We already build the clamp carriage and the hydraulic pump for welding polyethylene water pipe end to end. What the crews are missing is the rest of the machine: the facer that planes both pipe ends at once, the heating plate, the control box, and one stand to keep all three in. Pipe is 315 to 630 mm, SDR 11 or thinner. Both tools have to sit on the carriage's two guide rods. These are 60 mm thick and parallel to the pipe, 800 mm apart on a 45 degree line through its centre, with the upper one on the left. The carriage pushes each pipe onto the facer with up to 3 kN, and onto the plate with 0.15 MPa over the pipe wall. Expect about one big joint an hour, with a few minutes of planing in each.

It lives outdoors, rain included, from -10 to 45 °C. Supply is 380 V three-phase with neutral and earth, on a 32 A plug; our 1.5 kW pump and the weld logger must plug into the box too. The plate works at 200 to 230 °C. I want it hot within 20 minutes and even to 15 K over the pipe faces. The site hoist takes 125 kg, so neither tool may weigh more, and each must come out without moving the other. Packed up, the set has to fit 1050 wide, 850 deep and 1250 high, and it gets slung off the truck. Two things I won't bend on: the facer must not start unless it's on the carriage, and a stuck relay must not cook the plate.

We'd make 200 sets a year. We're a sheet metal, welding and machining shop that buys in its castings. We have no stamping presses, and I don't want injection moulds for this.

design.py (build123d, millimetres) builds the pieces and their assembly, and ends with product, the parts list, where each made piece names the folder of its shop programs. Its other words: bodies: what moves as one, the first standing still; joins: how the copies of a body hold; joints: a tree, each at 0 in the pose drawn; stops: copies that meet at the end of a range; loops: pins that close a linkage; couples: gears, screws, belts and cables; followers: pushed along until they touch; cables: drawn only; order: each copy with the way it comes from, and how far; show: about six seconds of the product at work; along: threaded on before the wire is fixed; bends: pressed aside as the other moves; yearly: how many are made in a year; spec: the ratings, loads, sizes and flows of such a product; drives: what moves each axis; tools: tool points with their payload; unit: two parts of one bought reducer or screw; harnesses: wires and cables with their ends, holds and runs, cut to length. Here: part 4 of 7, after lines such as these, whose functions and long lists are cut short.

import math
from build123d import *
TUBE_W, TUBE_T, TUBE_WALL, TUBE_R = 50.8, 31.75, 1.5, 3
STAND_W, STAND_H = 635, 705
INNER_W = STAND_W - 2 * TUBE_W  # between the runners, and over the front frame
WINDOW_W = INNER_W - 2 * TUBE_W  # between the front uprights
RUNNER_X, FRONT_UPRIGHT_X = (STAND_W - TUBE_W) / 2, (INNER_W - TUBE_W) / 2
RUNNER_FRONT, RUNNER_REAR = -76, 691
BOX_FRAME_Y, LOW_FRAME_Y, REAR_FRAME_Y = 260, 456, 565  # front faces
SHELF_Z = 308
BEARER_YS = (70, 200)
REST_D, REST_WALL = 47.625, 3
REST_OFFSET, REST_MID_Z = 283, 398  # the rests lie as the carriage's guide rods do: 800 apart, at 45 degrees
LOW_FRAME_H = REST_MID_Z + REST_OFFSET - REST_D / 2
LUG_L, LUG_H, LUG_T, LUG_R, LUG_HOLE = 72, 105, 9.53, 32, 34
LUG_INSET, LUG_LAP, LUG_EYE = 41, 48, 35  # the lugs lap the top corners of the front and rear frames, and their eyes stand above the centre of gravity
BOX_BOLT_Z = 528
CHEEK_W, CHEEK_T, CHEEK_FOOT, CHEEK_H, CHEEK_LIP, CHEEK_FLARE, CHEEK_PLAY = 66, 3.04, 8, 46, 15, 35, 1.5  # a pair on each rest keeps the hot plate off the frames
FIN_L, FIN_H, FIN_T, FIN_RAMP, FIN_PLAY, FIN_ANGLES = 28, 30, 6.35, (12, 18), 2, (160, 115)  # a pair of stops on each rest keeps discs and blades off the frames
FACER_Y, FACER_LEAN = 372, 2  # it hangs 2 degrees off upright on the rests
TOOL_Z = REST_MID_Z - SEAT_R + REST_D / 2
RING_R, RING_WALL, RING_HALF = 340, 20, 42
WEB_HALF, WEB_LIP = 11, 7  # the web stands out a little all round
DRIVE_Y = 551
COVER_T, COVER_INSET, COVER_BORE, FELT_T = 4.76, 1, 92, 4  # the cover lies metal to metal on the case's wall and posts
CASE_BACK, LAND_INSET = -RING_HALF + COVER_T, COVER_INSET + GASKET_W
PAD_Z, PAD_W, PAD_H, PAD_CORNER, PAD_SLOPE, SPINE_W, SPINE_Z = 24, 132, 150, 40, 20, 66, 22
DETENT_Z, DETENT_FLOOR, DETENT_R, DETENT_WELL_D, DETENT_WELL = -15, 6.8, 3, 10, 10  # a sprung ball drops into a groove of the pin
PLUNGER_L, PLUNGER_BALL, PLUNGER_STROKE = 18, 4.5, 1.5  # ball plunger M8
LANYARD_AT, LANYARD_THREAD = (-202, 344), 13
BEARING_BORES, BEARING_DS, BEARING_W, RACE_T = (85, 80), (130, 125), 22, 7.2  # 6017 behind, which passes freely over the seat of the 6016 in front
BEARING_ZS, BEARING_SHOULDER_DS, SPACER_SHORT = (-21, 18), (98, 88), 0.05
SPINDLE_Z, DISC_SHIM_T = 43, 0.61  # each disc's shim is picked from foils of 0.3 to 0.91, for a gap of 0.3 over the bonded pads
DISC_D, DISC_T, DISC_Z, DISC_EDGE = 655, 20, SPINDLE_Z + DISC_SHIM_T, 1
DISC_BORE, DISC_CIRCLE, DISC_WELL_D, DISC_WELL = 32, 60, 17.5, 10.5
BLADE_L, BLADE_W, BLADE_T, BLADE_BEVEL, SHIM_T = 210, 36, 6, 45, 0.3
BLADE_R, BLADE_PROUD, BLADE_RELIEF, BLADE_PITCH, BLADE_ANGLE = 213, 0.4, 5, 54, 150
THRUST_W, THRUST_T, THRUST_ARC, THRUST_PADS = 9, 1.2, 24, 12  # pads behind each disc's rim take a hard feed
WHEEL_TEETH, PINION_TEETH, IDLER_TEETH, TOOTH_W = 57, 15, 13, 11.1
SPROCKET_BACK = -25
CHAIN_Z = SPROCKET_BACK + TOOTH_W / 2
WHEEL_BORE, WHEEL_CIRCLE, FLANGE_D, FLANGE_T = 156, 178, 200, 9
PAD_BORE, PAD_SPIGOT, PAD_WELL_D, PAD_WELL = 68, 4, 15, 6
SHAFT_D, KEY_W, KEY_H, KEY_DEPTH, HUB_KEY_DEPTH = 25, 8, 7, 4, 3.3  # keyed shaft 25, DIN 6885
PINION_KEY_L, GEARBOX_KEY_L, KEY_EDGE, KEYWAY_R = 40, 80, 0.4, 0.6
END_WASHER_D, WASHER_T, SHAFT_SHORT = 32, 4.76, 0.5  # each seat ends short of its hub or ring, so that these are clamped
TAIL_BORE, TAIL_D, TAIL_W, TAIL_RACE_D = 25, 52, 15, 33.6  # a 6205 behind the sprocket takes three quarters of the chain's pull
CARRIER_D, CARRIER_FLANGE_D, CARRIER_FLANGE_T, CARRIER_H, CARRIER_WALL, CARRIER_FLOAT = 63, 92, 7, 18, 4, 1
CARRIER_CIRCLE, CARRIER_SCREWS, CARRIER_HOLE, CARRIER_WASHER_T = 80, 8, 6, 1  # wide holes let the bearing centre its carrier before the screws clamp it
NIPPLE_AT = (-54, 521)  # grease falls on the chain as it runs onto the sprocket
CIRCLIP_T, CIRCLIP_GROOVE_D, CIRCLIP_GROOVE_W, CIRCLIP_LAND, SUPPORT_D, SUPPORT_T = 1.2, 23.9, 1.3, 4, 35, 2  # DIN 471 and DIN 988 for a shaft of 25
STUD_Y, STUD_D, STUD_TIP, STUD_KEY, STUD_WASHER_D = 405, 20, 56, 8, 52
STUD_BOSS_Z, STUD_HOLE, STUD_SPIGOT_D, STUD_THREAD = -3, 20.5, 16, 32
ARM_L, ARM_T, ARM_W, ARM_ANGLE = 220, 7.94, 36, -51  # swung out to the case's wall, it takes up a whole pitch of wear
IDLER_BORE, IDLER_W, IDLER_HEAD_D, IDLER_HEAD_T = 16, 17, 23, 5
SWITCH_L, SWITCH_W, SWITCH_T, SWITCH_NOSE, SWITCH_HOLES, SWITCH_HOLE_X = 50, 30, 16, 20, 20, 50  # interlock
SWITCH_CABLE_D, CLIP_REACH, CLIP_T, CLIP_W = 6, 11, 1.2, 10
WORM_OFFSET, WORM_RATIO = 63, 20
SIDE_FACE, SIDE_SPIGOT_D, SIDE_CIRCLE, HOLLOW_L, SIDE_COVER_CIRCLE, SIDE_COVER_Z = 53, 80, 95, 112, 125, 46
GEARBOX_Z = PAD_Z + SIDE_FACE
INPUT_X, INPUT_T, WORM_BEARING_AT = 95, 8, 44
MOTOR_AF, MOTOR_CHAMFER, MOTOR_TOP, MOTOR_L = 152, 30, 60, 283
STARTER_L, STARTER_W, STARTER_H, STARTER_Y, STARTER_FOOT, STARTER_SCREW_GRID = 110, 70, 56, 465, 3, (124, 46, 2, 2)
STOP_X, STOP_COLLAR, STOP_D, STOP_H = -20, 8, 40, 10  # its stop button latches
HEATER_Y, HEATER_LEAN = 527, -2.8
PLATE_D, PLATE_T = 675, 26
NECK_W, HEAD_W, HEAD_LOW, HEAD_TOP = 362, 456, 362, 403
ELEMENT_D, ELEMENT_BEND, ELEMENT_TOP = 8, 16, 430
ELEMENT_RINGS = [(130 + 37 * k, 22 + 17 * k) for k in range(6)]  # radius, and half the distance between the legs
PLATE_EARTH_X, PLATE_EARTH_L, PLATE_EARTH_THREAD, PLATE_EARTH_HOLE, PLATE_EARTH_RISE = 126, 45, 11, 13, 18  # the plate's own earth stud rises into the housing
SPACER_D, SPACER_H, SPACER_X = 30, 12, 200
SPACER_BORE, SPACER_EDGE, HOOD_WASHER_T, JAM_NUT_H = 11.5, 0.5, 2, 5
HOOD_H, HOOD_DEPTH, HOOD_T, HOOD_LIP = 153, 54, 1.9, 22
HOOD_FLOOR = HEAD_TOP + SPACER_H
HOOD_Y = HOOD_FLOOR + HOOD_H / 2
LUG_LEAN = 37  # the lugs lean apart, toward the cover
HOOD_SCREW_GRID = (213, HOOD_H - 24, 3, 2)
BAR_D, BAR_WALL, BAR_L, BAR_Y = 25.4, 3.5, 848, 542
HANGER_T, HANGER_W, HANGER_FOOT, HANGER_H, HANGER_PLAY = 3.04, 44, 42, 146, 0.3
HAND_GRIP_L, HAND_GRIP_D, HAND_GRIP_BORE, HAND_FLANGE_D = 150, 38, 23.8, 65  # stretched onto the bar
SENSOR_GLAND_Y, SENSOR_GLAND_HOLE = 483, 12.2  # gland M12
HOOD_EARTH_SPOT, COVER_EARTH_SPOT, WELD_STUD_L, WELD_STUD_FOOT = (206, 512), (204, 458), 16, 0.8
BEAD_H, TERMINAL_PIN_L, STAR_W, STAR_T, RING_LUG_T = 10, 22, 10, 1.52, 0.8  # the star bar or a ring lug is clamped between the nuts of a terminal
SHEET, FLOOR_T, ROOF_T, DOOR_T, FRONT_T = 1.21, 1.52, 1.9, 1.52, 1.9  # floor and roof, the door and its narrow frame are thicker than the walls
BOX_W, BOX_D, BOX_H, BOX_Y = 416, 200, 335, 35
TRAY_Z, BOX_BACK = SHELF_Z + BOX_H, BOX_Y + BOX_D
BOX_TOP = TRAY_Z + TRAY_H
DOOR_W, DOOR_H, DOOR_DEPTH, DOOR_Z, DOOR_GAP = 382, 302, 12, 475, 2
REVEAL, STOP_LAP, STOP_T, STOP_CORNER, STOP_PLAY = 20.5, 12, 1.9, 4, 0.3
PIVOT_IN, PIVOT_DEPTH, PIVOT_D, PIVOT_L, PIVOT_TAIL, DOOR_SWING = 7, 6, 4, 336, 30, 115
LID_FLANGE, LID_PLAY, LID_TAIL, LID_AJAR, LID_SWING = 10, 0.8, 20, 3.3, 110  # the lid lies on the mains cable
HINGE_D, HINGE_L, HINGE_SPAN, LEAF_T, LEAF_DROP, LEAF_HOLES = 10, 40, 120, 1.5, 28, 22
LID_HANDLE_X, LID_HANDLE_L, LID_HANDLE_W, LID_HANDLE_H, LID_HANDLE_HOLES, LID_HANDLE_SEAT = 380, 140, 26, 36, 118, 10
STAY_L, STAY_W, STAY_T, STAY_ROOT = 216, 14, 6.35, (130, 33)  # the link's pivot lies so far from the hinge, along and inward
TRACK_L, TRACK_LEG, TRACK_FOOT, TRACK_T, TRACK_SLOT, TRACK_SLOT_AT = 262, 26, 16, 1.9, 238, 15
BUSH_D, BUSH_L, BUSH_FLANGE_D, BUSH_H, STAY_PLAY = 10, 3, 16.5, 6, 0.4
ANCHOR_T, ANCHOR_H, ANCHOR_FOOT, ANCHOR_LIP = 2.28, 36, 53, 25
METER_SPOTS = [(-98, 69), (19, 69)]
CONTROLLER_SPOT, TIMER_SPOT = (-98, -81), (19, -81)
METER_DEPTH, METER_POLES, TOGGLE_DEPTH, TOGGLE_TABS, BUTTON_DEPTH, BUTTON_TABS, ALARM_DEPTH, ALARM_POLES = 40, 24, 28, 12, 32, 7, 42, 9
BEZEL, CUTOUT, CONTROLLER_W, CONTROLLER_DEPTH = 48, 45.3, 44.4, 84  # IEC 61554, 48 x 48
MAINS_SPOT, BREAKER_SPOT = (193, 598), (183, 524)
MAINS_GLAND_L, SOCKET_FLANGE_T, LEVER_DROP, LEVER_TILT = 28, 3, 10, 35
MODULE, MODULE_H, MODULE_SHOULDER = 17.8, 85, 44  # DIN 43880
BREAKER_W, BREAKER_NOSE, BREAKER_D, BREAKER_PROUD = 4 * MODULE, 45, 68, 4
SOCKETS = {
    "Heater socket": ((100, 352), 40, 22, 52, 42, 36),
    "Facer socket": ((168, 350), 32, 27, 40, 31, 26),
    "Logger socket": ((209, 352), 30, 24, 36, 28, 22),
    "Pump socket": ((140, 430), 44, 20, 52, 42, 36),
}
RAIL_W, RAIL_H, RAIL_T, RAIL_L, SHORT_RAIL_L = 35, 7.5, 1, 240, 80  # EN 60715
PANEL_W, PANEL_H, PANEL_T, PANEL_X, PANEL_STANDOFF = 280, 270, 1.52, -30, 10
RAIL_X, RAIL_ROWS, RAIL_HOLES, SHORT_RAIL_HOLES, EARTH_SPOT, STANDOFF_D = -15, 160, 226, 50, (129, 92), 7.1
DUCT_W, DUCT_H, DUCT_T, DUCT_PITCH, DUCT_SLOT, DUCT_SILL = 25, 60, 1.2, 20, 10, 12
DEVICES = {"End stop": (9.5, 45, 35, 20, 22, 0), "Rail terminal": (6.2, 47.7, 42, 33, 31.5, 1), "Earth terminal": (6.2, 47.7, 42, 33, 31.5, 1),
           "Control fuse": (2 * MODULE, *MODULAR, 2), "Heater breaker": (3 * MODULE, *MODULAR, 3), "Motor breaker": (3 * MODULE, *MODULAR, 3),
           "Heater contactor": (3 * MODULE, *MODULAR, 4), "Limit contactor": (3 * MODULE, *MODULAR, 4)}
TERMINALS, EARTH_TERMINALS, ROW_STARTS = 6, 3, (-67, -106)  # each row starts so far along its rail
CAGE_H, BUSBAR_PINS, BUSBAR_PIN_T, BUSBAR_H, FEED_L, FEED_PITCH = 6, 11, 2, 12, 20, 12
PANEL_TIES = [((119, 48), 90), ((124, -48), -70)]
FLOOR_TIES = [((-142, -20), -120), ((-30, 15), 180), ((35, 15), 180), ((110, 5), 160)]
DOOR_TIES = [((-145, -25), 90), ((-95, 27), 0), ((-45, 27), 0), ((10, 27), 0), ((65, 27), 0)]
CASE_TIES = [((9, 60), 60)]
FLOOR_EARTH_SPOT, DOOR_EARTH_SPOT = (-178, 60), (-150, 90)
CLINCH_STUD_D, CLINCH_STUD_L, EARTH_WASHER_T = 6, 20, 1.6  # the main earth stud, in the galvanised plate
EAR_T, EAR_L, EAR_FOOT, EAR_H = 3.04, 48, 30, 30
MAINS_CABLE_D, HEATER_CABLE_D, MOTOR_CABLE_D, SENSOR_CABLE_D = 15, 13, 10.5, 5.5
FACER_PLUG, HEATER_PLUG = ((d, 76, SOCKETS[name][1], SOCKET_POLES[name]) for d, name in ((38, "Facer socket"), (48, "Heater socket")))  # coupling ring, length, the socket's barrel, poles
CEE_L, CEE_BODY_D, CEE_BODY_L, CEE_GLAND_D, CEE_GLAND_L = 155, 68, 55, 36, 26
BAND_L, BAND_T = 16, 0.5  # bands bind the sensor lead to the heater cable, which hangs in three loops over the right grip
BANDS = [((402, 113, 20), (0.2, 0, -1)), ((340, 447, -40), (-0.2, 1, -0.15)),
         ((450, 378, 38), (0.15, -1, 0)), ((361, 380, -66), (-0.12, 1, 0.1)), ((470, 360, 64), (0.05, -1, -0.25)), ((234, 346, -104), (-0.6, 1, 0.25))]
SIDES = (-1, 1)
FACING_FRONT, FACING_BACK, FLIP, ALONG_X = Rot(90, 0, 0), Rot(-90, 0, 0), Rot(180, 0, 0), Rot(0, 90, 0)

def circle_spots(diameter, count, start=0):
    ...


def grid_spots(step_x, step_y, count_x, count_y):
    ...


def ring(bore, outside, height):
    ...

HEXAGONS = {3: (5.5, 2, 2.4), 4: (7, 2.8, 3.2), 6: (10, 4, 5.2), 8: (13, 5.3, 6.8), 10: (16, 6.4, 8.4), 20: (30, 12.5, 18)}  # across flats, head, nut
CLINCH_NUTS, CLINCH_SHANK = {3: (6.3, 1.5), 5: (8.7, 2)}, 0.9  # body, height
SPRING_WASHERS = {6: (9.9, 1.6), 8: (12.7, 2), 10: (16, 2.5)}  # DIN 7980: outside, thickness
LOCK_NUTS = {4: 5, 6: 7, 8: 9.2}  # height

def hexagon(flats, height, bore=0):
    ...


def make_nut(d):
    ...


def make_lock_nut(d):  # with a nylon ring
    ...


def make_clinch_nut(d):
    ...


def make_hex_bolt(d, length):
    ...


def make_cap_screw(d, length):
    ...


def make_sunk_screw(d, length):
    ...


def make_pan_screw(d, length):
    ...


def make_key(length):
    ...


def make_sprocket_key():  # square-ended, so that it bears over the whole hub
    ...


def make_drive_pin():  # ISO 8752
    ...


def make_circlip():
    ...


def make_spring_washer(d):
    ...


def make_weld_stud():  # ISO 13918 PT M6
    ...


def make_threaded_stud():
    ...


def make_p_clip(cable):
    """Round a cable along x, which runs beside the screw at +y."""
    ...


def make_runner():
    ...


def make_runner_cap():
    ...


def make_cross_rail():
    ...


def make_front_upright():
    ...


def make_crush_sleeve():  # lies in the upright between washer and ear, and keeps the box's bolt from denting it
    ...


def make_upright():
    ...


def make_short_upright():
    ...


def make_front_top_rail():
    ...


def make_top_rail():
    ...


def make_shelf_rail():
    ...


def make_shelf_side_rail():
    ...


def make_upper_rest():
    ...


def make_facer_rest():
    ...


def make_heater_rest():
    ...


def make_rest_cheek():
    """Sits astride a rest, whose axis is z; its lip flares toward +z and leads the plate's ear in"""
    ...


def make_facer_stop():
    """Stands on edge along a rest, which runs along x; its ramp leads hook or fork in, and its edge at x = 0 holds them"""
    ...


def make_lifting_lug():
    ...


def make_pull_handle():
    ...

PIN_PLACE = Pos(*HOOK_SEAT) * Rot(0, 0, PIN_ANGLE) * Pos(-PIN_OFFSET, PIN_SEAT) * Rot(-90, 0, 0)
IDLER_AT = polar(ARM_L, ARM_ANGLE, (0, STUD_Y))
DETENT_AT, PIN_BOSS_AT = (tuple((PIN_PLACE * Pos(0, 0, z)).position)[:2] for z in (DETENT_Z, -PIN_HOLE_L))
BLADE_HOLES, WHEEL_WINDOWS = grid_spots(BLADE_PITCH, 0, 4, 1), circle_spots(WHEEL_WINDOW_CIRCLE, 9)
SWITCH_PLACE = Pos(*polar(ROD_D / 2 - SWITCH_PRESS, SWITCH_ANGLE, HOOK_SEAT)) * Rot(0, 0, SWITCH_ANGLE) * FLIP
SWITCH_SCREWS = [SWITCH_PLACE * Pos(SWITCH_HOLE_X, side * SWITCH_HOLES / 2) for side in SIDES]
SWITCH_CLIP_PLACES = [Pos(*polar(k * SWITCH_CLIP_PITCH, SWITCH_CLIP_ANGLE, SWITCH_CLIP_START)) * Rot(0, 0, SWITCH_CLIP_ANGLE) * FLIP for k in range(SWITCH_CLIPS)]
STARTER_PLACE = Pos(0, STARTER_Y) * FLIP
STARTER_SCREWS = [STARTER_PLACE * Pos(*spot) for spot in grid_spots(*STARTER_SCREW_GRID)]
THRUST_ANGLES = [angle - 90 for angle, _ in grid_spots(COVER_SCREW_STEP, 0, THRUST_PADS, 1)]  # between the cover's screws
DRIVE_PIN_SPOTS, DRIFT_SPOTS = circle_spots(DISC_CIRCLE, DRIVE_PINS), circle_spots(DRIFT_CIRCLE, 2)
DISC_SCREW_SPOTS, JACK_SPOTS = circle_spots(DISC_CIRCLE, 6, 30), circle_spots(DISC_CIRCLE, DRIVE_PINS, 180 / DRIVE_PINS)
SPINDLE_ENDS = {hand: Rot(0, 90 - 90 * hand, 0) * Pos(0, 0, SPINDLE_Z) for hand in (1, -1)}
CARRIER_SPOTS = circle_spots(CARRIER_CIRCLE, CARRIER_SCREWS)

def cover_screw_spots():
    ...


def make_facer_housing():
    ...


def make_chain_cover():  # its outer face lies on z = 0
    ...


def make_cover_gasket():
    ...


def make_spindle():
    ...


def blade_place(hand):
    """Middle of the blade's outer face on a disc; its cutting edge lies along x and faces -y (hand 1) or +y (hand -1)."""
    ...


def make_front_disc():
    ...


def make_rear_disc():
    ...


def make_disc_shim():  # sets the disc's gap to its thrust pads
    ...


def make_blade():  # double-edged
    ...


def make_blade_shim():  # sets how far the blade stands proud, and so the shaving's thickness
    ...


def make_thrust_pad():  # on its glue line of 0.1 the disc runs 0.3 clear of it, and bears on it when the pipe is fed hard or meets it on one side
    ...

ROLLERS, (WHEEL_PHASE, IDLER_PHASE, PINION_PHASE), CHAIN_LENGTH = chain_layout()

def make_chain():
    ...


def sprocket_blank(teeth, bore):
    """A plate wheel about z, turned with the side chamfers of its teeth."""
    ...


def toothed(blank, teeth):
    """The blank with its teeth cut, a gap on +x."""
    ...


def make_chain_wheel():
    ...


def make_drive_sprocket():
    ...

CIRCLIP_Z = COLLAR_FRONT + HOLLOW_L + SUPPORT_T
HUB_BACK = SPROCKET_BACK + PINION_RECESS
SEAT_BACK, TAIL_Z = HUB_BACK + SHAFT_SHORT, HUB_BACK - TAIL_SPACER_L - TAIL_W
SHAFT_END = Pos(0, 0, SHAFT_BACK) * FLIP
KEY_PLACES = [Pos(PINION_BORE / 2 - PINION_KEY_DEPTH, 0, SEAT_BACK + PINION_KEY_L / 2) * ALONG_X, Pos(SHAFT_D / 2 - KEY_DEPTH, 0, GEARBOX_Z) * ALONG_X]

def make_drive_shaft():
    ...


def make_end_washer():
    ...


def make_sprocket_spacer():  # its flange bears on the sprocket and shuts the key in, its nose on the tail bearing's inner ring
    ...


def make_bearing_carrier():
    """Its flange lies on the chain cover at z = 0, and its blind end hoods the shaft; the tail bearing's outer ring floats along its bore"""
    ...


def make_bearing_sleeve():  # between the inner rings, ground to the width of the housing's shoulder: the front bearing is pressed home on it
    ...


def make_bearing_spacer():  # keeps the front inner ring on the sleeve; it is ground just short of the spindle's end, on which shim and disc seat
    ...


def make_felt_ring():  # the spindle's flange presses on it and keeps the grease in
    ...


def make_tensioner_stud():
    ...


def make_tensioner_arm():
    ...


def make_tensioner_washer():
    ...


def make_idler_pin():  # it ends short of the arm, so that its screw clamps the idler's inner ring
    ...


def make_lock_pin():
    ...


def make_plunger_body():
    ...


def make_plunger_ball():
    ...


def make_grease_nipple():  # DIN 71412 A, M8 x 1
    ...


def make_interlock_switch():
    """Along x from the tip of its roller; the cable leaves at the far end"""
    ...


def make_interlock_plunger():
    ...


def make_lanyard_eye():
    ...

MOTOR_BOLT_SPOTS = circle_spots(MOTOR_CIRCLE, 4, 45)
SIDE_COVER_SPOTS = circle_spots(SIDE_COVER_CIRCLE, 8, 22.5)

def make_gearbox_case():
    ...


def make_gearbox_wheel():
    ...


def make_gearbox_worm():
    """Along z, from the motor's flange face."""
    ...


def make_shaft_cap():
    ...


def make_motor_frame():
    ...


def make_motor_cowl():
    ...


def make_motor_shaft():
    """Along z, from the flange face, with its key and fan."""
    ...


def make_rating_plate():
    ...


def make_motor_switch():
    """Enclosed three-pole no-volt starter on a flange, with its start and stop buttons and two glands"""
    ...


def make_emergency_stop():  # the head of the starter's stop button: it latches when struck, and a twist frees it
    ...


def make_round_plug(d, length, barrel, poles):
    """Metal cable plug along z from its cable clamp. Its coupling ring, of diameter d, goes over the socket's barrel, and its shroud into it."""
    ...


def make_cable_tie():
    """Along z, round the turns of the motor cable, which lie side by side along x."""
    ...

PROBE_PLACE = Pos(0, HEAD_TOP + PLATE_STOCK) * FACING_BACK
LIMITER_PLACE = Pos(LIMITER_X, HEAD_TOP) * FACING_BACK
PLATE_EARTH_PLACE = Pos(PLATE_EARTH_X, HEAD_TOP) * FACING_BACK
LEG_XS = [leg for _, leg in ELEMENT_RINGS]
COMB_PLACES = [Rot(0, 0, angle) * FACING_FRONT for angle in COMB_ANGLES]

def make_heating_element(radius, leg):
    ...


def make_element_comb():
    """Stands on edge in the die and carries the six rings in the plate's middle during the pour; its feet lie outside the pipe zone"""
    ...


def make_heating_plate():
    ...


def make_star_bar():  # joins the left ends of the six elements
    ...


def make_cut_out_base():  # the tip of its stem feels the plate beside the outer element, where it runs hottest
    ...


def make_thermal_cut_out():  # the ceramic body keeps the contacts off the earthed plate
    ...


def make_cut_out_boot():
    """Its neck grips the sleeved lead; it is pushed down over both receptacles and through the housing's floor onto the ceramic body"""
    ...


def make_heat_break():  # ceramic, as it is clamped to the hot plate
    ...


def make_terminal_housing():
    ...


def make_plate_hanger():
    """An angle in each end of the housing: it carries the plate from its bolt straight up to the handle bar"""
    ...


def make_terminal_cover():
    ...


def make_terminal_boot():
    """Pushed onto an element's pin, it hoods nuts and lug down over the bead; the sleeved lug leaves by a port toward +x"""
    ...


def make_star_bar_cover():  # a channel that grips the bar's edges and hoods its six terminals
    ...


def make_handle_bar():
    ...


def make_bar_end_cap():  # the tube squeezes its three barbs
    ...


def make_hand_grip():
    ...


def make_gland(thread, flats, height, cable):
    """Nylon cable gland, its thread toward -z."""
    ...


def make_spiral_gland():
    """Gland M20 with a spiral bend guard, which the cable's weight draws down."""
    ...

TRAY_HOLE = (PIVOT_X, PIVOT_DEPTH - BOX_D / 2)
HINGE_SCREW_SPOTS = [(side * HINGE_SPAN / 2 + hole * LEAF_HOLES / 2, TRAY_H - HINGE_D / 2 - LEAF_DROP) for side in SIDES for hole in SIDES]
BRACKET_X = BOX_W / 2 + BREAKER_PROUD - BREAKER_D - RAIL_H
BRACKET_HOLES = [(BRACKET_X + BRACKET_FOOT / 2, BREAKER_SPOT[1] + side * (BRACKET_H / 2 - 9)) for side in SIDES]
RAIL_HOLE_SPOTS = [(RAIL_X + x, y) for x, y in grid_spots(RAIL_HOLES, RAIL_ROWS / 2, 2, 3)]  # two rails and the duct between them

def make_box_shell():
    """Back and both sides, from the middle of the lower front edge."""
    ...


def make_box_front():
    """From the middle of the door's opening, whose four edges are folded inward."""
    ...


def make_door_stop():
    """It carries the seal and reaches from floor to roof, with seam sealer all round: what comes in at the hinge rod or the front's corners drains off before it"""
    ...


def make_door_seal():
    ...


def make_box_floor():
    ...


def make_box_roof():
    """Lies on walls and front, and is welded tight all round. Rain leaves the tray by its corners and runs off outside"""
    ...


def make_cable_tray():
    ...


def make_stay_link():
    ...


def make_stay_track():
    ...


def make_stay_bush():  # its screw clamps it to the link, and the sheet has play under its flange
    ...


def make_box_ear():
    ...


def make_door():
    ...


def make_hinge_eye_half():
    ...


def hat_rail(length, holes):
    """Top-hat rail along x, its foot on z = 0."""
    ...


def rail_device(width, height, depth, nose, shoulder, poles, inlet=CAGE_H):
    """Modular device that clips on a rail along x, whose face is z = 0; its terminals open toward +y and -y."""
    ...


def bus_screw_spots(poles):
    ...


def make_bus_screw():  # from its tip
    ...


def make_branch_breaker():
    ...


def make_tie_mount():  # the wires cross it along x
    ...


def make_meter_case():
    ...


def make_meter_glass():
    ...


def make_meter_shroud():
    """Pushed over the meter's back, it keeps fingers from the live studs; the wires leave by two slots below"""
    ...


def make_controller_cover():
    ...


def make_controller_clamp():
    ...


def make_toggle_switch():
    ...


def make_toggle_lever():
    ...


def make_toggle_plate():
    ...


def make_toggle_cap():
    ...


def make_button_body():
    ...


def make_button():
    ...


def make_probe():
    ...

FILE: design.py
# ---- Where the modules and their parts stand
FACER = Pos(0, FACER_Y, TOOL_Z) * FACING_FRONT * Rot(0, 0, FACER_LEAN)
ROTOR = FACER * Rot(0, 0, BLADE_ANGLE)

DISCS = {hand: ROTOR * end * Pos(0, 0, DISC_SHIM_T) for hand, end in SPINDLE_ENDS.items()}  # the blades stand opposite each other, so their cuts don't lift the facer
DRIVE = FACER * Pos(0, DRIVE_Y) * Rot(0, 0, PINION_PHASE)
COVER = FACER * Pos(0, 0, -RING_HALF)
CARRIER = COVER * Pos(0, DRIVE_Y)
FACER_STOPS = [Pos(end * REST_OFFSET, FACER_Y, REST_MID_Z - end * REST_OFFSET) * FACING_FRONT * Rot(0, 0, angle - 90) * Rot(0, turn, 0) * Pos(face + FIN_PLAY, REST_D / 2)
               for end, angle in zip(SIDES, FIN_ANGLES) for turn, face in ((-90, RING_HALF), (90, -CASE_BACK))]
INTERLOCK = COVER * SWITCH_PLACE
DETENT = FACER * Pos(*DETENT_AT, -DETENT_FLOOR - PLUNGER_STROKE)
STUD = FACER * Pos(0, STUD_Y)
IDLER = FACER * Pos(*IDLER_AT, STUD_BOSS_Z - ARM_T - IDLER_W)
GEARBOX = FACER * Pos(0, DRIVE_Y, GEARBOX_Z)
MOTOR = GEARBOX * Pos(INPUT_X, WORM_OFFSET)
MOTOR_SWITCH = COVER * STARTER_PLACE
LANYARD_EYE = FACER * Pos(*LANYARD_AT, WEB_HALF) * Rot(0, 0, 190)
HEATER = Pos(0, HEATER_Y, TOOL_Z) * FACING_FRONT * Rot(0, 0, HEATER_LEAN)
HOOD = HEATER * Pos(0, HOOD_Y, -HOOD_DEPTH / 2)
HOOD_BOLTS = [HEATER * Pos(side * SPACER_X, 0) * FACING_BACK for side in SIDES]
ON_HANGERS, UNDER_HEAD = ([bolt * seat for bolt in HOOD_BOLTS] for seat in (Pos(0, 0, HOOD_FLOOR + HOOD_T + HANGER_T), Pos(0, 0, HEAD_LOW) * FLIP))
PLATE_EARTH = HEATER * PLATE_EARTH_PLACE
PLATE_EARTH_POINT = PLATE_EARTH * Pos(0, 0, PLATE_EARTH_RISE)
ON_PLATE_LUG = PLATE_EARTH_POINT * Pos(0, 0, HEXAGONS[6][2] + RING_LUG_T)
BAR = HEATER * Pos(0, BAR_Y) * ALONG_X
SENSOR_GLAND = HEATER * Pos(HEAD_W / 2, SENSOR_GLAND_Y) * ALONG_X
DOOR = Pos(0, BOX_Y, DOOR_Z) * FACING_FRONT
BEHIND_DOOR, BEHIND_SHEET = Pos(0, 0, -DOOR_T) * FLIP, Pos(0, 0, -SHEET) * FLIP
WALL = Plane.YZ.offset(BOX_W / 2).location
HINGE = Pos(-BOX_W / 2 - HINGE_D / 2, BOX_Y + BOX_D / 2, BOX_TOP - HINGE_D / 2)
TRAY = Pos(0, BOX_Y + BOX_D / 2, TRAY_Z)
HINGE_SCREWS = [TRAY * Pos(-BOX_W / 2, *spot) * Rot(0, -90, 0) for spot in HINGE_SCREW_SPOTS]
LID = HINGE * Rot(0, -LID_AJAR, 0)
LID_HANDLE = LID * Pos(LID_HANDLE_X, 0, HINGE_D / 2 + SHEET)
PANEL = Pos(PANEL_X, BOX_BACK - PANEL_STANDOFF - PANEL_T, DOOR_Z) * FACING_FRONT
RAILS = [PANEL * Pos(RAIL_X, side * RAIL_ROWS / 2) for side in SIDES]
DUCT = PANEL * Pos(RAIL_X, 0)
SHORT_RAIL = Plane.YZ.offset(BRACKET_X).location * Pos(*BREAKER_SPOT)
# Each screw's place on its sheet, the thickness that it holds, and the sheet's
RAIL_SCREWS = [*[(PANEL * Pos(x, y), RAIL_T if y else DUCT_T, PANEL_T) for x, y in RAIL_HOLE_SPOTS], *[(SHORT_RAIL * Pos(side * SHORT_RAIL_HOLES / 2, 0), RAIL_T, HOOD_T) for side in SIDES]]
BRACKET_SCREWS = [Pos(x, BOX_BACK, z) * FACING_BACK for x, z in BRACKET_HOLES]
BREAKER_PIVOT = SHORT_RAIL * Pos(0, -LEVER_DROP, RAIL_H + BREAKER_D - 2)
SOCKET_SCREWS = [WALL * Pos(*spot) * Pos(*corner) for spot, _, _, _, screws, _ in SOCKETS.values() for corner in grid_spots(screws, screws, 2, 2)]
FACER_PLUG_PLACE = FACER * Pos(304, 500, 188) * Rot(0, 0, 6) * FACING_FRONT
HEATER_PLUG_PLACE = HEATER * Pos(405, 599, 14) * Rot(0, -14, -13) * ALONG_X * Rot(0, 0, 125)
MAINS_PLUG_PLACE = TRAY * Pos(24, 0, SHEET + CEE_BODY_D / 2) * ALONG_X * Rot(0, 0, 90)
BAND_PLACES = [HEATER * Plane(spot, z_dir=along).location for spot, along in BANDS]
TIE_PLACE = MOTOR * Pos(200, -34, 94) * Rot(0, 0, 15) * Rot(102, 0, 0)
LIMITER = HEATER * LIMITER_PLACE
HEATER_TERMINALS = [HEATER * Pos(side * leg, ELEMENT_TOP + BEAD_H) * FACING_BACK for side in SIDES for leg in LEG_XS]
LUG_PLACES = [place * Rot(0, 0, (LUG_LEAN if k > 2 else -LUG_LEAN) - 90) for k, place in enumerate(HEATER_TERMINALS[len(LEG_XS):])]
METER_TERMINALS = [DOOR * Pos(x + side * METER_POLES / 2, y, -METER_DEPTH) * FLIP for x, y in METER_SPOTS for side in SIDES]
FLOOR = TRAY * Pos(0, 0, FLOOR_T - BOX_H)
WELD_STUDS = [FLOOR * Pos(*FLOOR_EARTH_SPOT), DOOR * Pos(*DOOR_EARTH_SPOT) * BEHIND_DOOR, HEATER * Pos(*HOOD_EARTH_SPOT, HOOD_T - HOOD_DEPTH / 2), HEATER * Pos(*COVER_EARTH_SPOT, HOOD_DEPTH / 2) * FLIP]
EARTH_POINTS = [*[stud * Pos(0, 0, WELD_STUD_FOOT) for stud in WELD_STUDS], PANEL * Pos(*EARTH_SPOT, EARTH_WASHER_T)]
ON_EARTH_LUGS = [point * Pos(0, 0, HEXAGONS[6][2] + lugs * RING_LUG_T) for point, lugs in zip(EARTH_POINTS, (1, 1, 1, 1, 2))]
TIE_PLACES = {copy: [place * Pos(*spot) * Rot(0, 0, angle) * side for spot, angle in ties] for copy, place, side, ties in (
    ("Mounting plate-1", PANEL, Pos(0, 0), PANEL_TIES), ("Box floor-1", FLOOR, Pos(0, 0), FLOOR_TIES), ("Door-1", DOOR, BEHIND_DOOR, DOOR_TIES),
    *[(copy, DOOR * Pos(x, y + CONTROLLER_W / 2) * FACING_BACK, Pos(0, 0), CASE_TIES) for copy, (x, y) in (("Temperature controller-1", CONTROLLER_SPOT), ("Timer-1", TIMER_SPOT))])}
TIE_HOSTS, TIE_MOUNTS = zip(*[(copy, place) for copy, places in TIE_PLACES.items() for place in places])
FRAME_YS = (BOX_FRAME_Y, REAR_FRAME_Y)


def upright_place(side, x, y):
    return Pos(side * x, y + TUBE_T / 2, TUBE_T) * Rot(0, 0, 90 - 90 * side)


def rail_place(length, y, top):
    """A rail across the stand, on edge."""
    return Pos(length / 2, y + TUBE_T / 2, top - TUBE_W / 2) * Rot(0, -90, 0)


def stay_places(hinge, outside, ajar, swing):
    """Link and track of a stay. The hinge's x runs along the shut leaf and its y inward; the leaf's inner face lies so far outside the axis."""
    leaf, slot = hinge * Rot(0, 0, -ajar), TRACK_SLOT_AT - outside
    shut, wide = (Vector(STAY_ROOT).rotate(Axis.Z, angle) for angle in (ajar, swing))
    stop = wide.X + math.sqrt(STAY_L ** 2 - (slot - wide.Y) ** 2)
    return (leaf * Pos(shut) * Rot(0, 0, math.degrees(math.asin((slot - shut.Y) / STAY_L))),
            leaf * Pos(stop + (STAY_PLAY + TRACK_SLOT) / 2, -outside, -STAY_PLAY) * Rot(0, 180, 0))


STAY_LINKS, STAY_TRACKS = zip(stay_places(TRAY * Pos(*TRAY_HOLE, ANCHOR_T + STAY_PLAY - ANCHOR_H - ROOF_T), PIVOT_DEPTH - DOOR_T, 0, DOOR_SWING),
                              stay_places(HINGE * Pos(0, BOX_D / 2 + STAY_PLAY - BUSH_L - STAY_T) * FACING_BACK, HINGE_D / 2, LID_AJAR, LID_SWING))
STAY_BUSHES = [*[link * Pos(STAY_L, 0) * FLIP for link in STAY_LINKS], STAY_LINKS[1] * Pos(0, 0, STAY_T), STAY_LINKS[0] * FLIP]


def copies(name, last, first=1):
    return [f"{name}-{k}" for k in range(first, last + 1)]


def device_size(copy):
    return DEVICES[copy.rsplit("-", 1)[0]]


def device_place(copy):
    """The devices of a row stand side by side on their rail."""
    rail, start, row = next(line for line in zip(RAILS, ROW_STARTS, ROWS) if copy in line[2])
    return rail * Pos(start + sum(device_size(other)[0] for other in row[:row.index(copy)]) + device_size(copy)[0] / 2, 0, RAIL_H)


STRIP = [*copies("Rail terminal", TERMINALS), *copies("Earth terminal", EARTH_TERMINALS)]
BRANCHES = ["Control fuse-1", "Heater breaker-1", *copies("Motor breaker", 2)]
ROWS = [["End stop-1", *STRIP, "Heater contactor-1", "Limit contactor-1", "End stop-2"], ["End stop-3", *BRANCHES, "End stop-4"]]
BUSBAR = device_place(BRANCHES[0]) * Pos((BUSBAR_PINS / 2 - 1) * MODULE, MODULE_H / 2, MODULE_SHOULDER / 2)
BUS_SCREWS = [device_place(copy) * Pos(*spot, (MODULE_SHOULDER + BUSBAR_PIN_T) / 2) for copy in BRANCHES for spot in bus_screw_spots(device_size(copy)[-1])]
NEUTRAL_BRIDGE = device_place("Rail terminal-3") * Pos(DEVICES["Rail terminal"][0] / 2, 0, DEVICES["Rail terminal"][2])


if __name__ == "__main__":
    runner, runner_cap, cross_rail, lifting_lug = make_runner(), make_runner_cap(), make_cross_rail(), make_lifting_lug()
    front_upright, upright, short_upright, top_rail = make_front_upright(), make_upright(), make_short_upright(), make_top_rail()
    shelf_rail, shelf_side_rail, crush_sleeve, rest_cheek = make_shelf_rail(), make_shelf_side_rail(), make_crush_sleeve(), make_rest_cheek()
    inner_rings = [ring(bore, bore + 2 * RACE_T, BEARING_W) for bore in BEARING_BORES]
    outer_rings = [ring(bore + 2 * RACE_T + 0.2, outside, BEARING_W) for bore, outside in zip(BEARING_BORES, BEARING_DS)]
    drive_pin, thrust_pad, disc_shim, facer_stop = make_drive_pin(), make_thrust_pad(), make_disc_shim(), make_facer_stop()
    blade, blade_shim, switch_clip = make_blade(), make_blade_shim(), make_p_clip(SWITCH_CABLE_D)
    heat_break, plate_hanger, hand_grip = make_heat_break(), make_plate_hanger(), make_hand_grip()
    element_comb, terminal_boot, meter_shroud = make_element_comb(), make_terminal_boot(), make_meter_shroud()
    cap_m5x16, cap_m6x16, cap_m6x20, cap_m8x16, cap_m8x20, cap_m8x30, cap_m10x25 = (make_cap_screw(*size) for size in ((5, 16), (6, 16), (6, 20), (8, 16), (8, 20), (8, 30), (10, 25)))
    sunk_m5x12, sunk_m5x16, sunk_m6x16 = (make_sunk_screw(*size) for size in ((5, 12), (5, 16), (6, 16)))
    pan_m3x8, pan_m4x8, pan_m4x10, pan_m4x20, pan_m5x8 = (make_pan_screw(*size) for size in ((3, 8), (4, 8), (4, 10), (4, 20), (5, 8)))
    hex_m8x16, hex_m8x50, hex_m10x80 = (make_hex_bolt(*size) for size in ((8, 16), (8, 50), (10, 80)))
    nut, spring_washer = {d: make_nut(d) for d in HEXAGONS}, {d: make_spring_washer(d) for d in SPRING_WASHERS}
    washer_m5, washer_m8, washer_m10 = ring(5.3, 10, CARRIER_WASHER_T), ring(8.4, 16, 1.6), ring(10.5, 20, HOOD_WASHER_T)
    clinch_nut, lock_nut = {d: make_clinch_nut(d) for d in CLINCH_NUTS}, {d: make_lock_nut(d) for d in LOCK_NUTS}
    standoff, jam_nut = ring(5, STANDOFF_D, PANEL_STANDOFF), hexagon(HEXAGONS[10][0], JAM_NUT_H, 10)
    cable_band = ring(HEATER_CABLE_D + SENSOR_CABLE_D, HEATER_CABLE_D + SENSOR_CABLE_D + 2 * BAND_T, BAND_L)
    box_ear, hinge_eye_half = make_box_ear(), make_hinge_eye_half()
    stay_link, stay_track, stay_bush = make_stay_link(), make_stay_track(), make_stay_bush()
    meter_case, meter_glass, controller_cover, controller_clamp = make_meter_case(), make_meter_glass(), make_controller_cover(), make_controller_clamp()
    toggle_switch, toggle_lever, toggle_plate, toggle_cap = make_toggle_switch(), make_toggle_lever(), make_toggle_plate(), make_toggle_cap()
    button_body, button, button_nut = make_button_body(), make_button(), hexagon(19, 3, 16)
    device_rail, terminal, end_stop = hat_rail(RAIL_L, RAIL_HOLES), rail_device(*DEVICES["Rail terminal"]), rail_device(*DEVICES["End stop"])
    branch_breaker, bus_screw, tie_mount, weld_stud = make_branch_breaker(), make_bus_screw(), make_tie_mount(), make_weld_stud()

    assembly = Compound(children=[
        *[Pos(side * RUNNER_X, RUNNER_FRONT, TUBE_T / 2) * FACING_BACK * runner for side in SIDES],  # Runner
        *[Pos(side * RUNNER_X, y, TUBE_T / 2) * facing * runner_cap for y, facing in ((RUNNER_FRONT, FACING_FRONT), (RUNNER_REAR, FACING_BACK)) for side in SIDES],  # Runner cap
        *[Pos(-INNER_W / 2, y, TUBE_T / 2) * ALONG_X * Rot(0, 0, -90) * cross_rail for y in (TUBE_W / 2, REAR_FRAME_Y + TUBE_T - TUBE_W / 2)],  # Cross rail
        rail_place(INNER_W, BOX_FRAME_Y, SHELF_Z) * cross_rail,  # Cross rail-3
        *[upright_place(side, FRONT_UPRIGHT_X, 0) * front_upright for side in SIDES],  # Front upright
        *[Pos(side * FRONT_UPRIGHT_X, 0, BOX_BOLT_Z) * FACING_BACK * crush_sleeve for side in SIDES],  # Crush sleeve
        *[upright_place(side, RUNNER_X, y) * upright for y in FRAME_YS for side in SIDES],  # Upright
        *[upright_place(side, RUNNER_X, LOW_FRAME_Y) * short_upright for side in SIDES],  # Short upright
        rail_place(INNER_W, 0, STAND_H) * make_front_top_rail(),  # Front top rail-1
        *[rail_place(STAND_W, y, top) * top_rail for y, top in ((BOX_FRAME_Y, STAND_H), (REAR_FRAME_Y, STAND_H), (LOW_FRAME_Y, LOW_FRAME_H))],  # Top rail
        *[Pos(-WINDOW_W / 2, y, SHELF_Z - TUBE_T / 2) * ALONG_X * shelf_rail for y in (TUBE_T / 2, *BEARER_YS)],  # Shelf rail
        *[Pos(side * FRONT_UPRIGHT_X, TUBE_T, SHELF_Z - TUBE_T / 2) * FACING_BACK * shelf_side_rail for side in SIDES],  # Shelf side rail
        Pos(-REST_OFFSET, BOX_FRAME_Y + TUBE_T, REST_MID_Z + REST_OFFSET) * FACING_BACK * make_upper_rest(),  # Upper rest-1
        Pos(REST_OFFSET, BOX_FRAME_Y + TUBE_T, REST_MID_Z - REST_OFFSET) * FACING_BACK * make_facer_rest(),  # Facer rest-1
        Pos(REST_OFFSET, LOW_FRAME_Y + TUBE_T, REST_MID_Z - REST_OFFSET) * FACING_BACK * make_heater_rest(),  # Heater rest-1
        *[Pos(end * REST_OFFSET, HEATER_Y, REST_MID_Z - end * REST_OFFSET) * Rot(0, 0, turn) * FACING_FRONT * Pos(0, 0, PLATE_T / 2 + CHEEK_PLAY) * rest_cheek for end in SIDES for turn in (0, 180)],  # Rest cheek
        *[place * facer_stop for place in FACER_STOPS],  # Facer stop
        *[Pos(side * (edge - LUG_INSET), y, STAND_H - LUG_LAP + LUG_H / 2) * FACING_FRONT * lifting_lug for edge, y in ((INNER_W / 2, -LUG_T / 2), (STAND_W / 2, REAR_FRAME_Y + TUBE_T + LUG_T / 2)) for side in SIDES],  # Lifting lug
        Pos(0, 0, STAND_H - TUBE_W / 2) * make_pull_handle(),  # Pull handle-1

        FACER * make_facer_housing(),  # Facer housing-1
        FACER * Pos(0, 0, CASE_BACK) * make_cover_gasket(),  # Cover gasket-1
        COVER * make_chain_cover(),  # Chain cover-1
        *[COVER * Pos(*spot) * FLIP * sunk_m5x16 for spot in cover_screw_spots()],  # Cover screw, thread lock
        COVER * Pos(*NIPPLE_AT) * FLIP * make_grease_nipple(),  # Grease nipple-1
        INTERLOCK * make_interlock_switch(),  # Interlock switch-1
        INTERLOCK * make_interlock_plunger(),  # Interlock plunger-1
        *[COVER * place * Pos(0, 0, SWITCH_T) * pan_m4x20 for place in SWITCH_SCREWS],  # Interlock screw, thread lock
        *[COVER * place * switch_clip for place in SWITCH_CLIP_PLACES],  # Interlock clip
        *[COVER * place * Pos(0, 0, 2 * CLIP_T) * pan_m4x8 for place in SWITCH_CLIP_PLACES],  # Interlock clip screw, thread lock
        FACER * Pos(0, 0, BEARING_ZS[0]) * outer_rings[0],  # Rear bearing outer ring-1
        FACER * Pos(0, 0, BEARING_ZS[0]) * inner_rings[0],  # Rear bearing inner ring-1
        FACER * Pos(0, 0, BEARING_ZS[1]) * outer_rings[1],  # Main bearing outer ring-1
        FACER * Pos(0, 0, BEARING_ZS[1]) * inner_rings[1],  # Main bearing inner ring-1
        *[FACER * Pos(0, 0, z) * Rot(0, 0, angle) * thrust_pad for z in (RING_HALF, -RING_HALF - THRUST_T) for angle in THRUST_ANGLES],  # Thrust pad
        ROTOR * make_spindle(),  # Spindle-1
        ROTOR * Pos(0, 0, BEARING_ZS[0] + BEARING_W) * make_bearing_sleeve(),  # Bearing sleeve-1
        ROTOR * Pos(0, 0, BEARING_ZS[1] + BEARING_W) * make_bearing_spacer(),  # Bearing spacer-1
        *[ROTOR * end * disc_shim for end in SPINDLE_ENDS.values()],  # Disc shim
        FACER * Pos(0, 0, CASE_BACK) * make_felt_ring(),  # Felt ring-1
        FACER * Pos(0, 0, CHAIN_Z) * Rot(0, 0, WHEEL_PHASE) * make_chain_wheel(),  # Chain wheel-1
        *[ROTOR * Pos(*spot, SPROCKET_BACK + TOOTH_W) * cap_m8x20 for spot in circle_spots(WHEEL_CIRCLE, 6)],  # Chain wheel screw, thread lock
        DISCS[1] * make_front_disc(),  # Front disc-1
        DISCS[-1] * make_rear_disc(),  # Rear disc-1
        *[disc * Pos(*spot, DISC_T - DISC_WELL) * cap_m10x25 for disc in DISCS.values() for spot in DISC_SCREW_SPOTS],  # Disc screw, thread lock
        *[disc * Pos(*spot) * drive_pin for disc in DISCS.values() for spot in DRIVE_PIN_SPOTS],  # Drive pin
        *[disc * blade_place(hand) * Pos(0, 0, -BLADE_T - SHIM_T) * blade_shim for hand, disc in DISCS.items()],  # Blade shim
        *[disc * blade_place(hand) * blade for hand, disc in DISCS.items()],  # Blade
        *[disc * blade_place(hand) * Pos(*spot) * sunk_m6x16 for hand, disc in DISCS.items() for spot in BLADE_HOLES],  # Blade screw, thread lock
        FACER * Pos(0, 0, CHAIN_Z) * make_chain(),  # Chain-1
        DRIVE * make_drive_shaft(),  # Drive shaft-1
        DRIVE * Pos(0, 0, CHAIN_Z) * make_drive_sprocket(),  # Drive sprocket-1
        DRIVE * KEY_PLACES[0] * make_sprocket_key(),  # Sprocket key-1
        DRIVE * KEY_PLACES[1] * make_key(GEARBOX_KEY_L),  # Gearbox key-1
        DRIVE * Pos(0, 0, HUB_BACK) * make_sprocket_spacer(),  # Sprocket spacer-1
        DRIVE * Pos(0, 0, TAIL_Z) * ring(TAIL_BORE, TAIL_RACE_D, TAIL_W),  # Tail bearing inner ring-1
        DRIVE * Pos(0, 0, TAIL_Z) * ring(TAIL_RACE_D + 0.2, TAIL_D, TAIL_W),  # Tail bearing outer ring-1
        CARRIER * make_bearing_carrier(),  # Bearing carrier-1
        *[CARRIER * Pos(*spot, COVER_T) * clinch_nut[5] for spot in CARRIER_SPOTS],  # Carrier nut

        *[CARRIER * Pos(*spot, -CARRIER_FLANGE_T) * FLIP * washer_m5 for spot in CARRIER_SPOTS],  # Carrier washer
        *[CARRIER * Pos(*spot, -CARRIER_FLANGE_T - CARRIER_WASHER_T) * FLIP * cap_m5x16 for spot in CARRIER_SPOTS],  # Carrier screw, thread lock
        DRIVE * SHAFT_END * Pos(0, 0, SHAFT_SHORT) * make_end_washer(),  # End washer-1
        DRIVE * SHAFT_END * Pos(0, 0, SHAFT_SHORT + WASHER_T) * spring_washer[8],  # End lock washer-1
        DRIVE * SHAFT_END * Pos(0, 0, SHAFT_SHORT + WASHER_T + SPRING_WASHERS[8][1]) * make_hex_bolt(8, 20),  # End screw-1
        DRIVE * Pos(0, 0, CIRCLIP_Z - SUPPORT_T) * ring(SHAFT_D + 0.1, SUPPORT_D, SUPPORT_T),  # Support washer-1
        DRIVE * Pos(0, 0, CIRCLIP_Z) * make_circlip(),  # Shaft circlip-1
        STUD * make_tensioner_stud(),  # Tensioner stud-1
        STUD * Pos(0, 0, STUD_BOSS_Z) * Rot(0, 0, ARM_ANGLE) * make_tensioner_arm(),  # Tensioner arm-1
        STUD * Pos(0, 0, PAD_Z) * make_tensioner_washer(),  # Tensioner washer-1
        STUD * Pos(0, 0, PAD_Z + WASHER_T) * nut[20],  # Tensioner nut, thread lock-1
        IDLER * ring(IDLER_BORE, 24.4, IDLER_W),  # Idler inner ring-1
        FACER * Pos(*IDLER_AT, CHAIN_Z) * Rot(0, 0, IDLER_PHASE) * toothed(sprocket_blank(IDLER_TEETH, 24.6), IDLER_TEETH),  # Idler sprocket-1
        IDLER * FLIP * make_idler_pin(),  # Idler pin-1
        IDLER * FLIP * Pos(0, 0, IDLER_HEAD_T) * make_sunk_screw(8, 30),  # Idler screw, thread lock-1
        FACER * PIN_PLACE * make_lock_pin(),  # Lock pin-1
        DETENT * make_plunger_body(),  # Ball plunger-1
        DETENT * make_plunger_ball(),  # Plunger ball-1
        LANYARD_EYE * make_lanyard_eye(),  # Lanyard eye-1
        LANYARD_EYE * Pos(0, 0, 1.5) * make_pan_screw(6, 12),  # Lanyard screw-1
        GEARBOX * make_gearbox_case(),  # Gearbox case-1
        DRIVE * Pos(0, 0, GEARBOX_Z) * make_gearbox_wheel(),  # Gearbox wheel-1
        MOTOR * ALONG_X * make_gearbox_worm(),  # Gearbox worm-1
        *[GEARBOX * Pos(*spot, SIDE_COVER_Z) * cap_m6x16 for spot in SIDE_COVER_SPOTS],  # Side cover screw
        GEARBOX * Pos(0, 0, SIDE_FACE) * make_shaft_cap(),  # Shaft cap-1
        *[GEARBOX * Pos(*spot, SIDE_FACE + 5) * cap_m8x16 for spot in circle_spots(SIDE_CIRCLE, 4, 45)],  # Shaft cap screw, thread lock
        *[FACER * Pos(0, DRIVE_Y, PAD_WELL) * Pos(*spot) * FLIP * cap_m8x30 for spot in circle_spots(SIDE_CIRCLE, 8)],  # Gearbox screw, thread lock
        MOTOR * make_motor_frame(),  # Motor frame-1
        MOTOR * make_motor_cowl(),  # Motor cowl-1
        MOTOR * ALONG_X * make_motor_shaft(),  # Motor shaft-1
        MOTOR * Pos(120, 6, MOTOR_AF / 2) * make_rating_plate(),  # Motor rating plate-1
        MOTOR_SWITCH * make_motor_switch(),  # Motor switch-1
        MOTOR_SWITCH * Pos(STOP_X, 0, STARTER_H + STOP_COLLAR) * make_emergency_stop(),  # Emergency stop-1
        *[COVER * place * Pos(0, 0, STARTER_FOOT) * pan_m4x8 for place in STARTER_SCREWS],  # Motor switch screw, thread lock
        *[MOTOR * ALONG_X * Pos(*spot, -INPUT_T) * FLIP * hex_m8x16 for spot in MOTOR_BOLT_SPOTS],  # Motor bolt, thread lock
        FACER_PLUG_PLACE * make_round_plug(*FACER_PLUG),  # Facer plug-1
        TIE_PLACE * make_cable_tie(),  # Cable tie-1

        HEATER * make_heating_plate(),  # Heating plate-1
        HEATER * make_heating_element(*ELEMENT_RINGS[0]),  # Heating element A-1
        HEATER * make_heating_element(*ELEMENT_RINGS[1]),  # Heating element B-1
        HEATER * make_heating_element(*ELEMENT_RINGS[2]),  # Heating element C-1
        HEATER * make_heating_element(*ELEMENT_RINGS[3]),  # Heating element D-1
        HEATER * make_heating_element(*ELEMENT_RINGS[4]),  # Heating element E-1
        HEATER * make_heating_element(*ELEMENT_RINGS[5]),  # Heating element F-1
        *[HEATER * place * element_comb for place in COMB_PLACES],  # Element comb
        HEATER * PROBE_PLACE * make_probe(),  # Temperature probe-1
        LIMITER * make_cut_out_base(),  # Cut-out base-1
        LIMITER * make_thermal_cut_out(),  # Thermal cut-out-1
        LIMITER * make_cut_out_boot(),  # Cut-out boot-1
        *[bolt * Pos(0, 0, HEAD_TOP) * heat_break for bolt in HOOD_BOLTS],  # Heat break
        *[seat * washer_m10 for seat in ON_HANGERS + UNDER_HEAD],  # Housing washer
        *[seat * Pos(0, 0, HOOD_WASHER_T) * spring_washer[10] for seat in ON_HANGERS],  # Housing spring washer
        *[seat * Pos(0, 0, HOOD_WASHER_T + SPRING_WASHERS[10][1]) * hex_m10x80 for seat in ON_HANGERS],  # Housing bolt
        *[seat * Pos(0, 0, HOOD_WASHER_T) * nut[10] for seat in UNDER_HEAD],  # Housing nut
        *[seat * Pos(0, 0, HOOD_WASHER_T + HEXAGONS[10][2]) * jam_nut for seat in UNDER_HEAD],  # Housing jam nut
        PLATE_EARTH * Pos(0, 0, PLATE_EARTH_L - PLATE_EARTH_THREAD) * make_threaded_stud(),  # Plate earth stud-1
        *[place * nut[6] for place in (PLATE_EARTH, PLATE_EARTH_POINT, ON_PLATE_LUG * Pos(0, 0, SPRING_WASHERS[6][1]))],  # Plate earth nut
        ON_PLATE_LUG * spring_washer[6],  # Plate earth lock washer-1
        HOOD * make_terminal_housing(),  # Terminal housing-1
        *[HEATER * Rot(0, 90 + 90 * side, 0) * Pos(HOOD_T - HEAD_W / 2, HOOD_FLOOR + HOOD_T) * plate_hanger for side in SIDES],  # Plate hanger
        HOOD * Pos(0, 0, HOOD_DEPTH) * make_terminal_cover(),  # Terminal cover-1
        *[HOOD * Pos(*spot, HOOD_DEPTH - HOOD_T) * FLIP * clinch_nut[5] for spot in grid_spots(*HOOD_SCREW_GRID)],  # Clinch nut
        *[HOOD * Pos(*spot, HOOD_DEPTH + SHEET) * pan_m5x8 for spot in grid_spots(*HOOD_SCREW_GRID)],  # Terminal cover screw
        HEATER * Pos(0, ELEMENT_TOP + BEAD_H + HEXAGONS[4][2]) * FACING_BACK * make_star_bar(),  # Star bar-1
        *[place * nut[4] for place in HEATER_TERMINALS],  # Terminal nut
        *[place * Pos(0, 0, HEXAGONS[4][2] + (STAR_T if k < len(LEG_XS) else RING_LUG_T)) * nut[4] for k, place in enumerate(HEATER_TERMINALS)],  # Terminal nut
        *[place * terminal_boot for place in LUG_PLACES],  # Terminal boot
        HEATER * Pos(-sum(LEG_XS) / len(LEG_XS), ELEMENT_TOP + BEAD_H) * FACING_BACK * make_star_bar_cover(),  # Star bar cover-1
        BAR * make_handle_bar(),  # Handle bar-1
        *[BAR * Pos(0, 0, side * (BAR_L - HAND_GRIP_L) / 2) * hand_grip for side in SIDES],  # Hand grip
        BAR * FLIP * Pos(0, 0, BAR_L / 2) * make_bar_end_cap(),  # Bar end cap-1
        BAR * Pos(0, 0, BAR_L / 2) * make_spiral_gland(),  # Spiral gland-1
        SENSOR_GLAND * make_gland(12, 17, 26, SENSOR_CABLE_D),  # Sensor gland-1
        SENSOR_GLAND * Pos(0, 0, -HOOD_T - HANGER_T) * FLIP * hexagon(17, 3, 12),  # Sensor gland nut-1
        HEATER_PLUG_PLACE * make_round_plug(*HEATER_PLUG),  # Heater plug-1
        *[place * Pos(0, 0, -BAND_L / 2) * cable_band for place in BAND_PLACES],  # Cable band

        Pos(0, BOX_Y, SHELF_Z) * make_box_shell(),  # Box shell-1
        DOOR * make_box_front(),  # Box front-1
        TRAY * Pos(0, 0, -BOX_H) * make_box_floor(),  # Box floor-1
        TRAY * make_box_roof(),  # Box roof-1
        TRAY * make_cable_tray(),  # Cable tray-1
        DOOR * Pos(0, 0, -REVEAL) * make_door_stop(),  # Door stop-1
        DOOR * Pos(0, 0, -REVEAL) * make_door_seal(),  # Door seal-1
        *[Pos(side * BOX_W / 2, TUBE_T, BOX_BOLT_Z) * Rot(0, 90 - 90 * side, 0) * box_ear for side in SIDES],  # Box ear
        *[Pos(side * FRONT_UPRIGHT_X, 0, BOX_BOLT_Z) * FACING_FRONT * washer_m8 for side in SIDES],  # Box washer
        *[Pos(side * FRONT_UPRIGHT_X, -1.6, BOX_BOLT_Z) * FACING_FRONT * hex_m8x50 for side in SIDES],  # Box bolt
        *[Pos(side * FRONT_UPRIGHT_X, TUBE_T + EAR_T, BOX_BOLT_Z) * FACING_BACK * lock_nut[8] for side in SIDES],  # Box nut
        DOOR * make_door(),  # Door-1
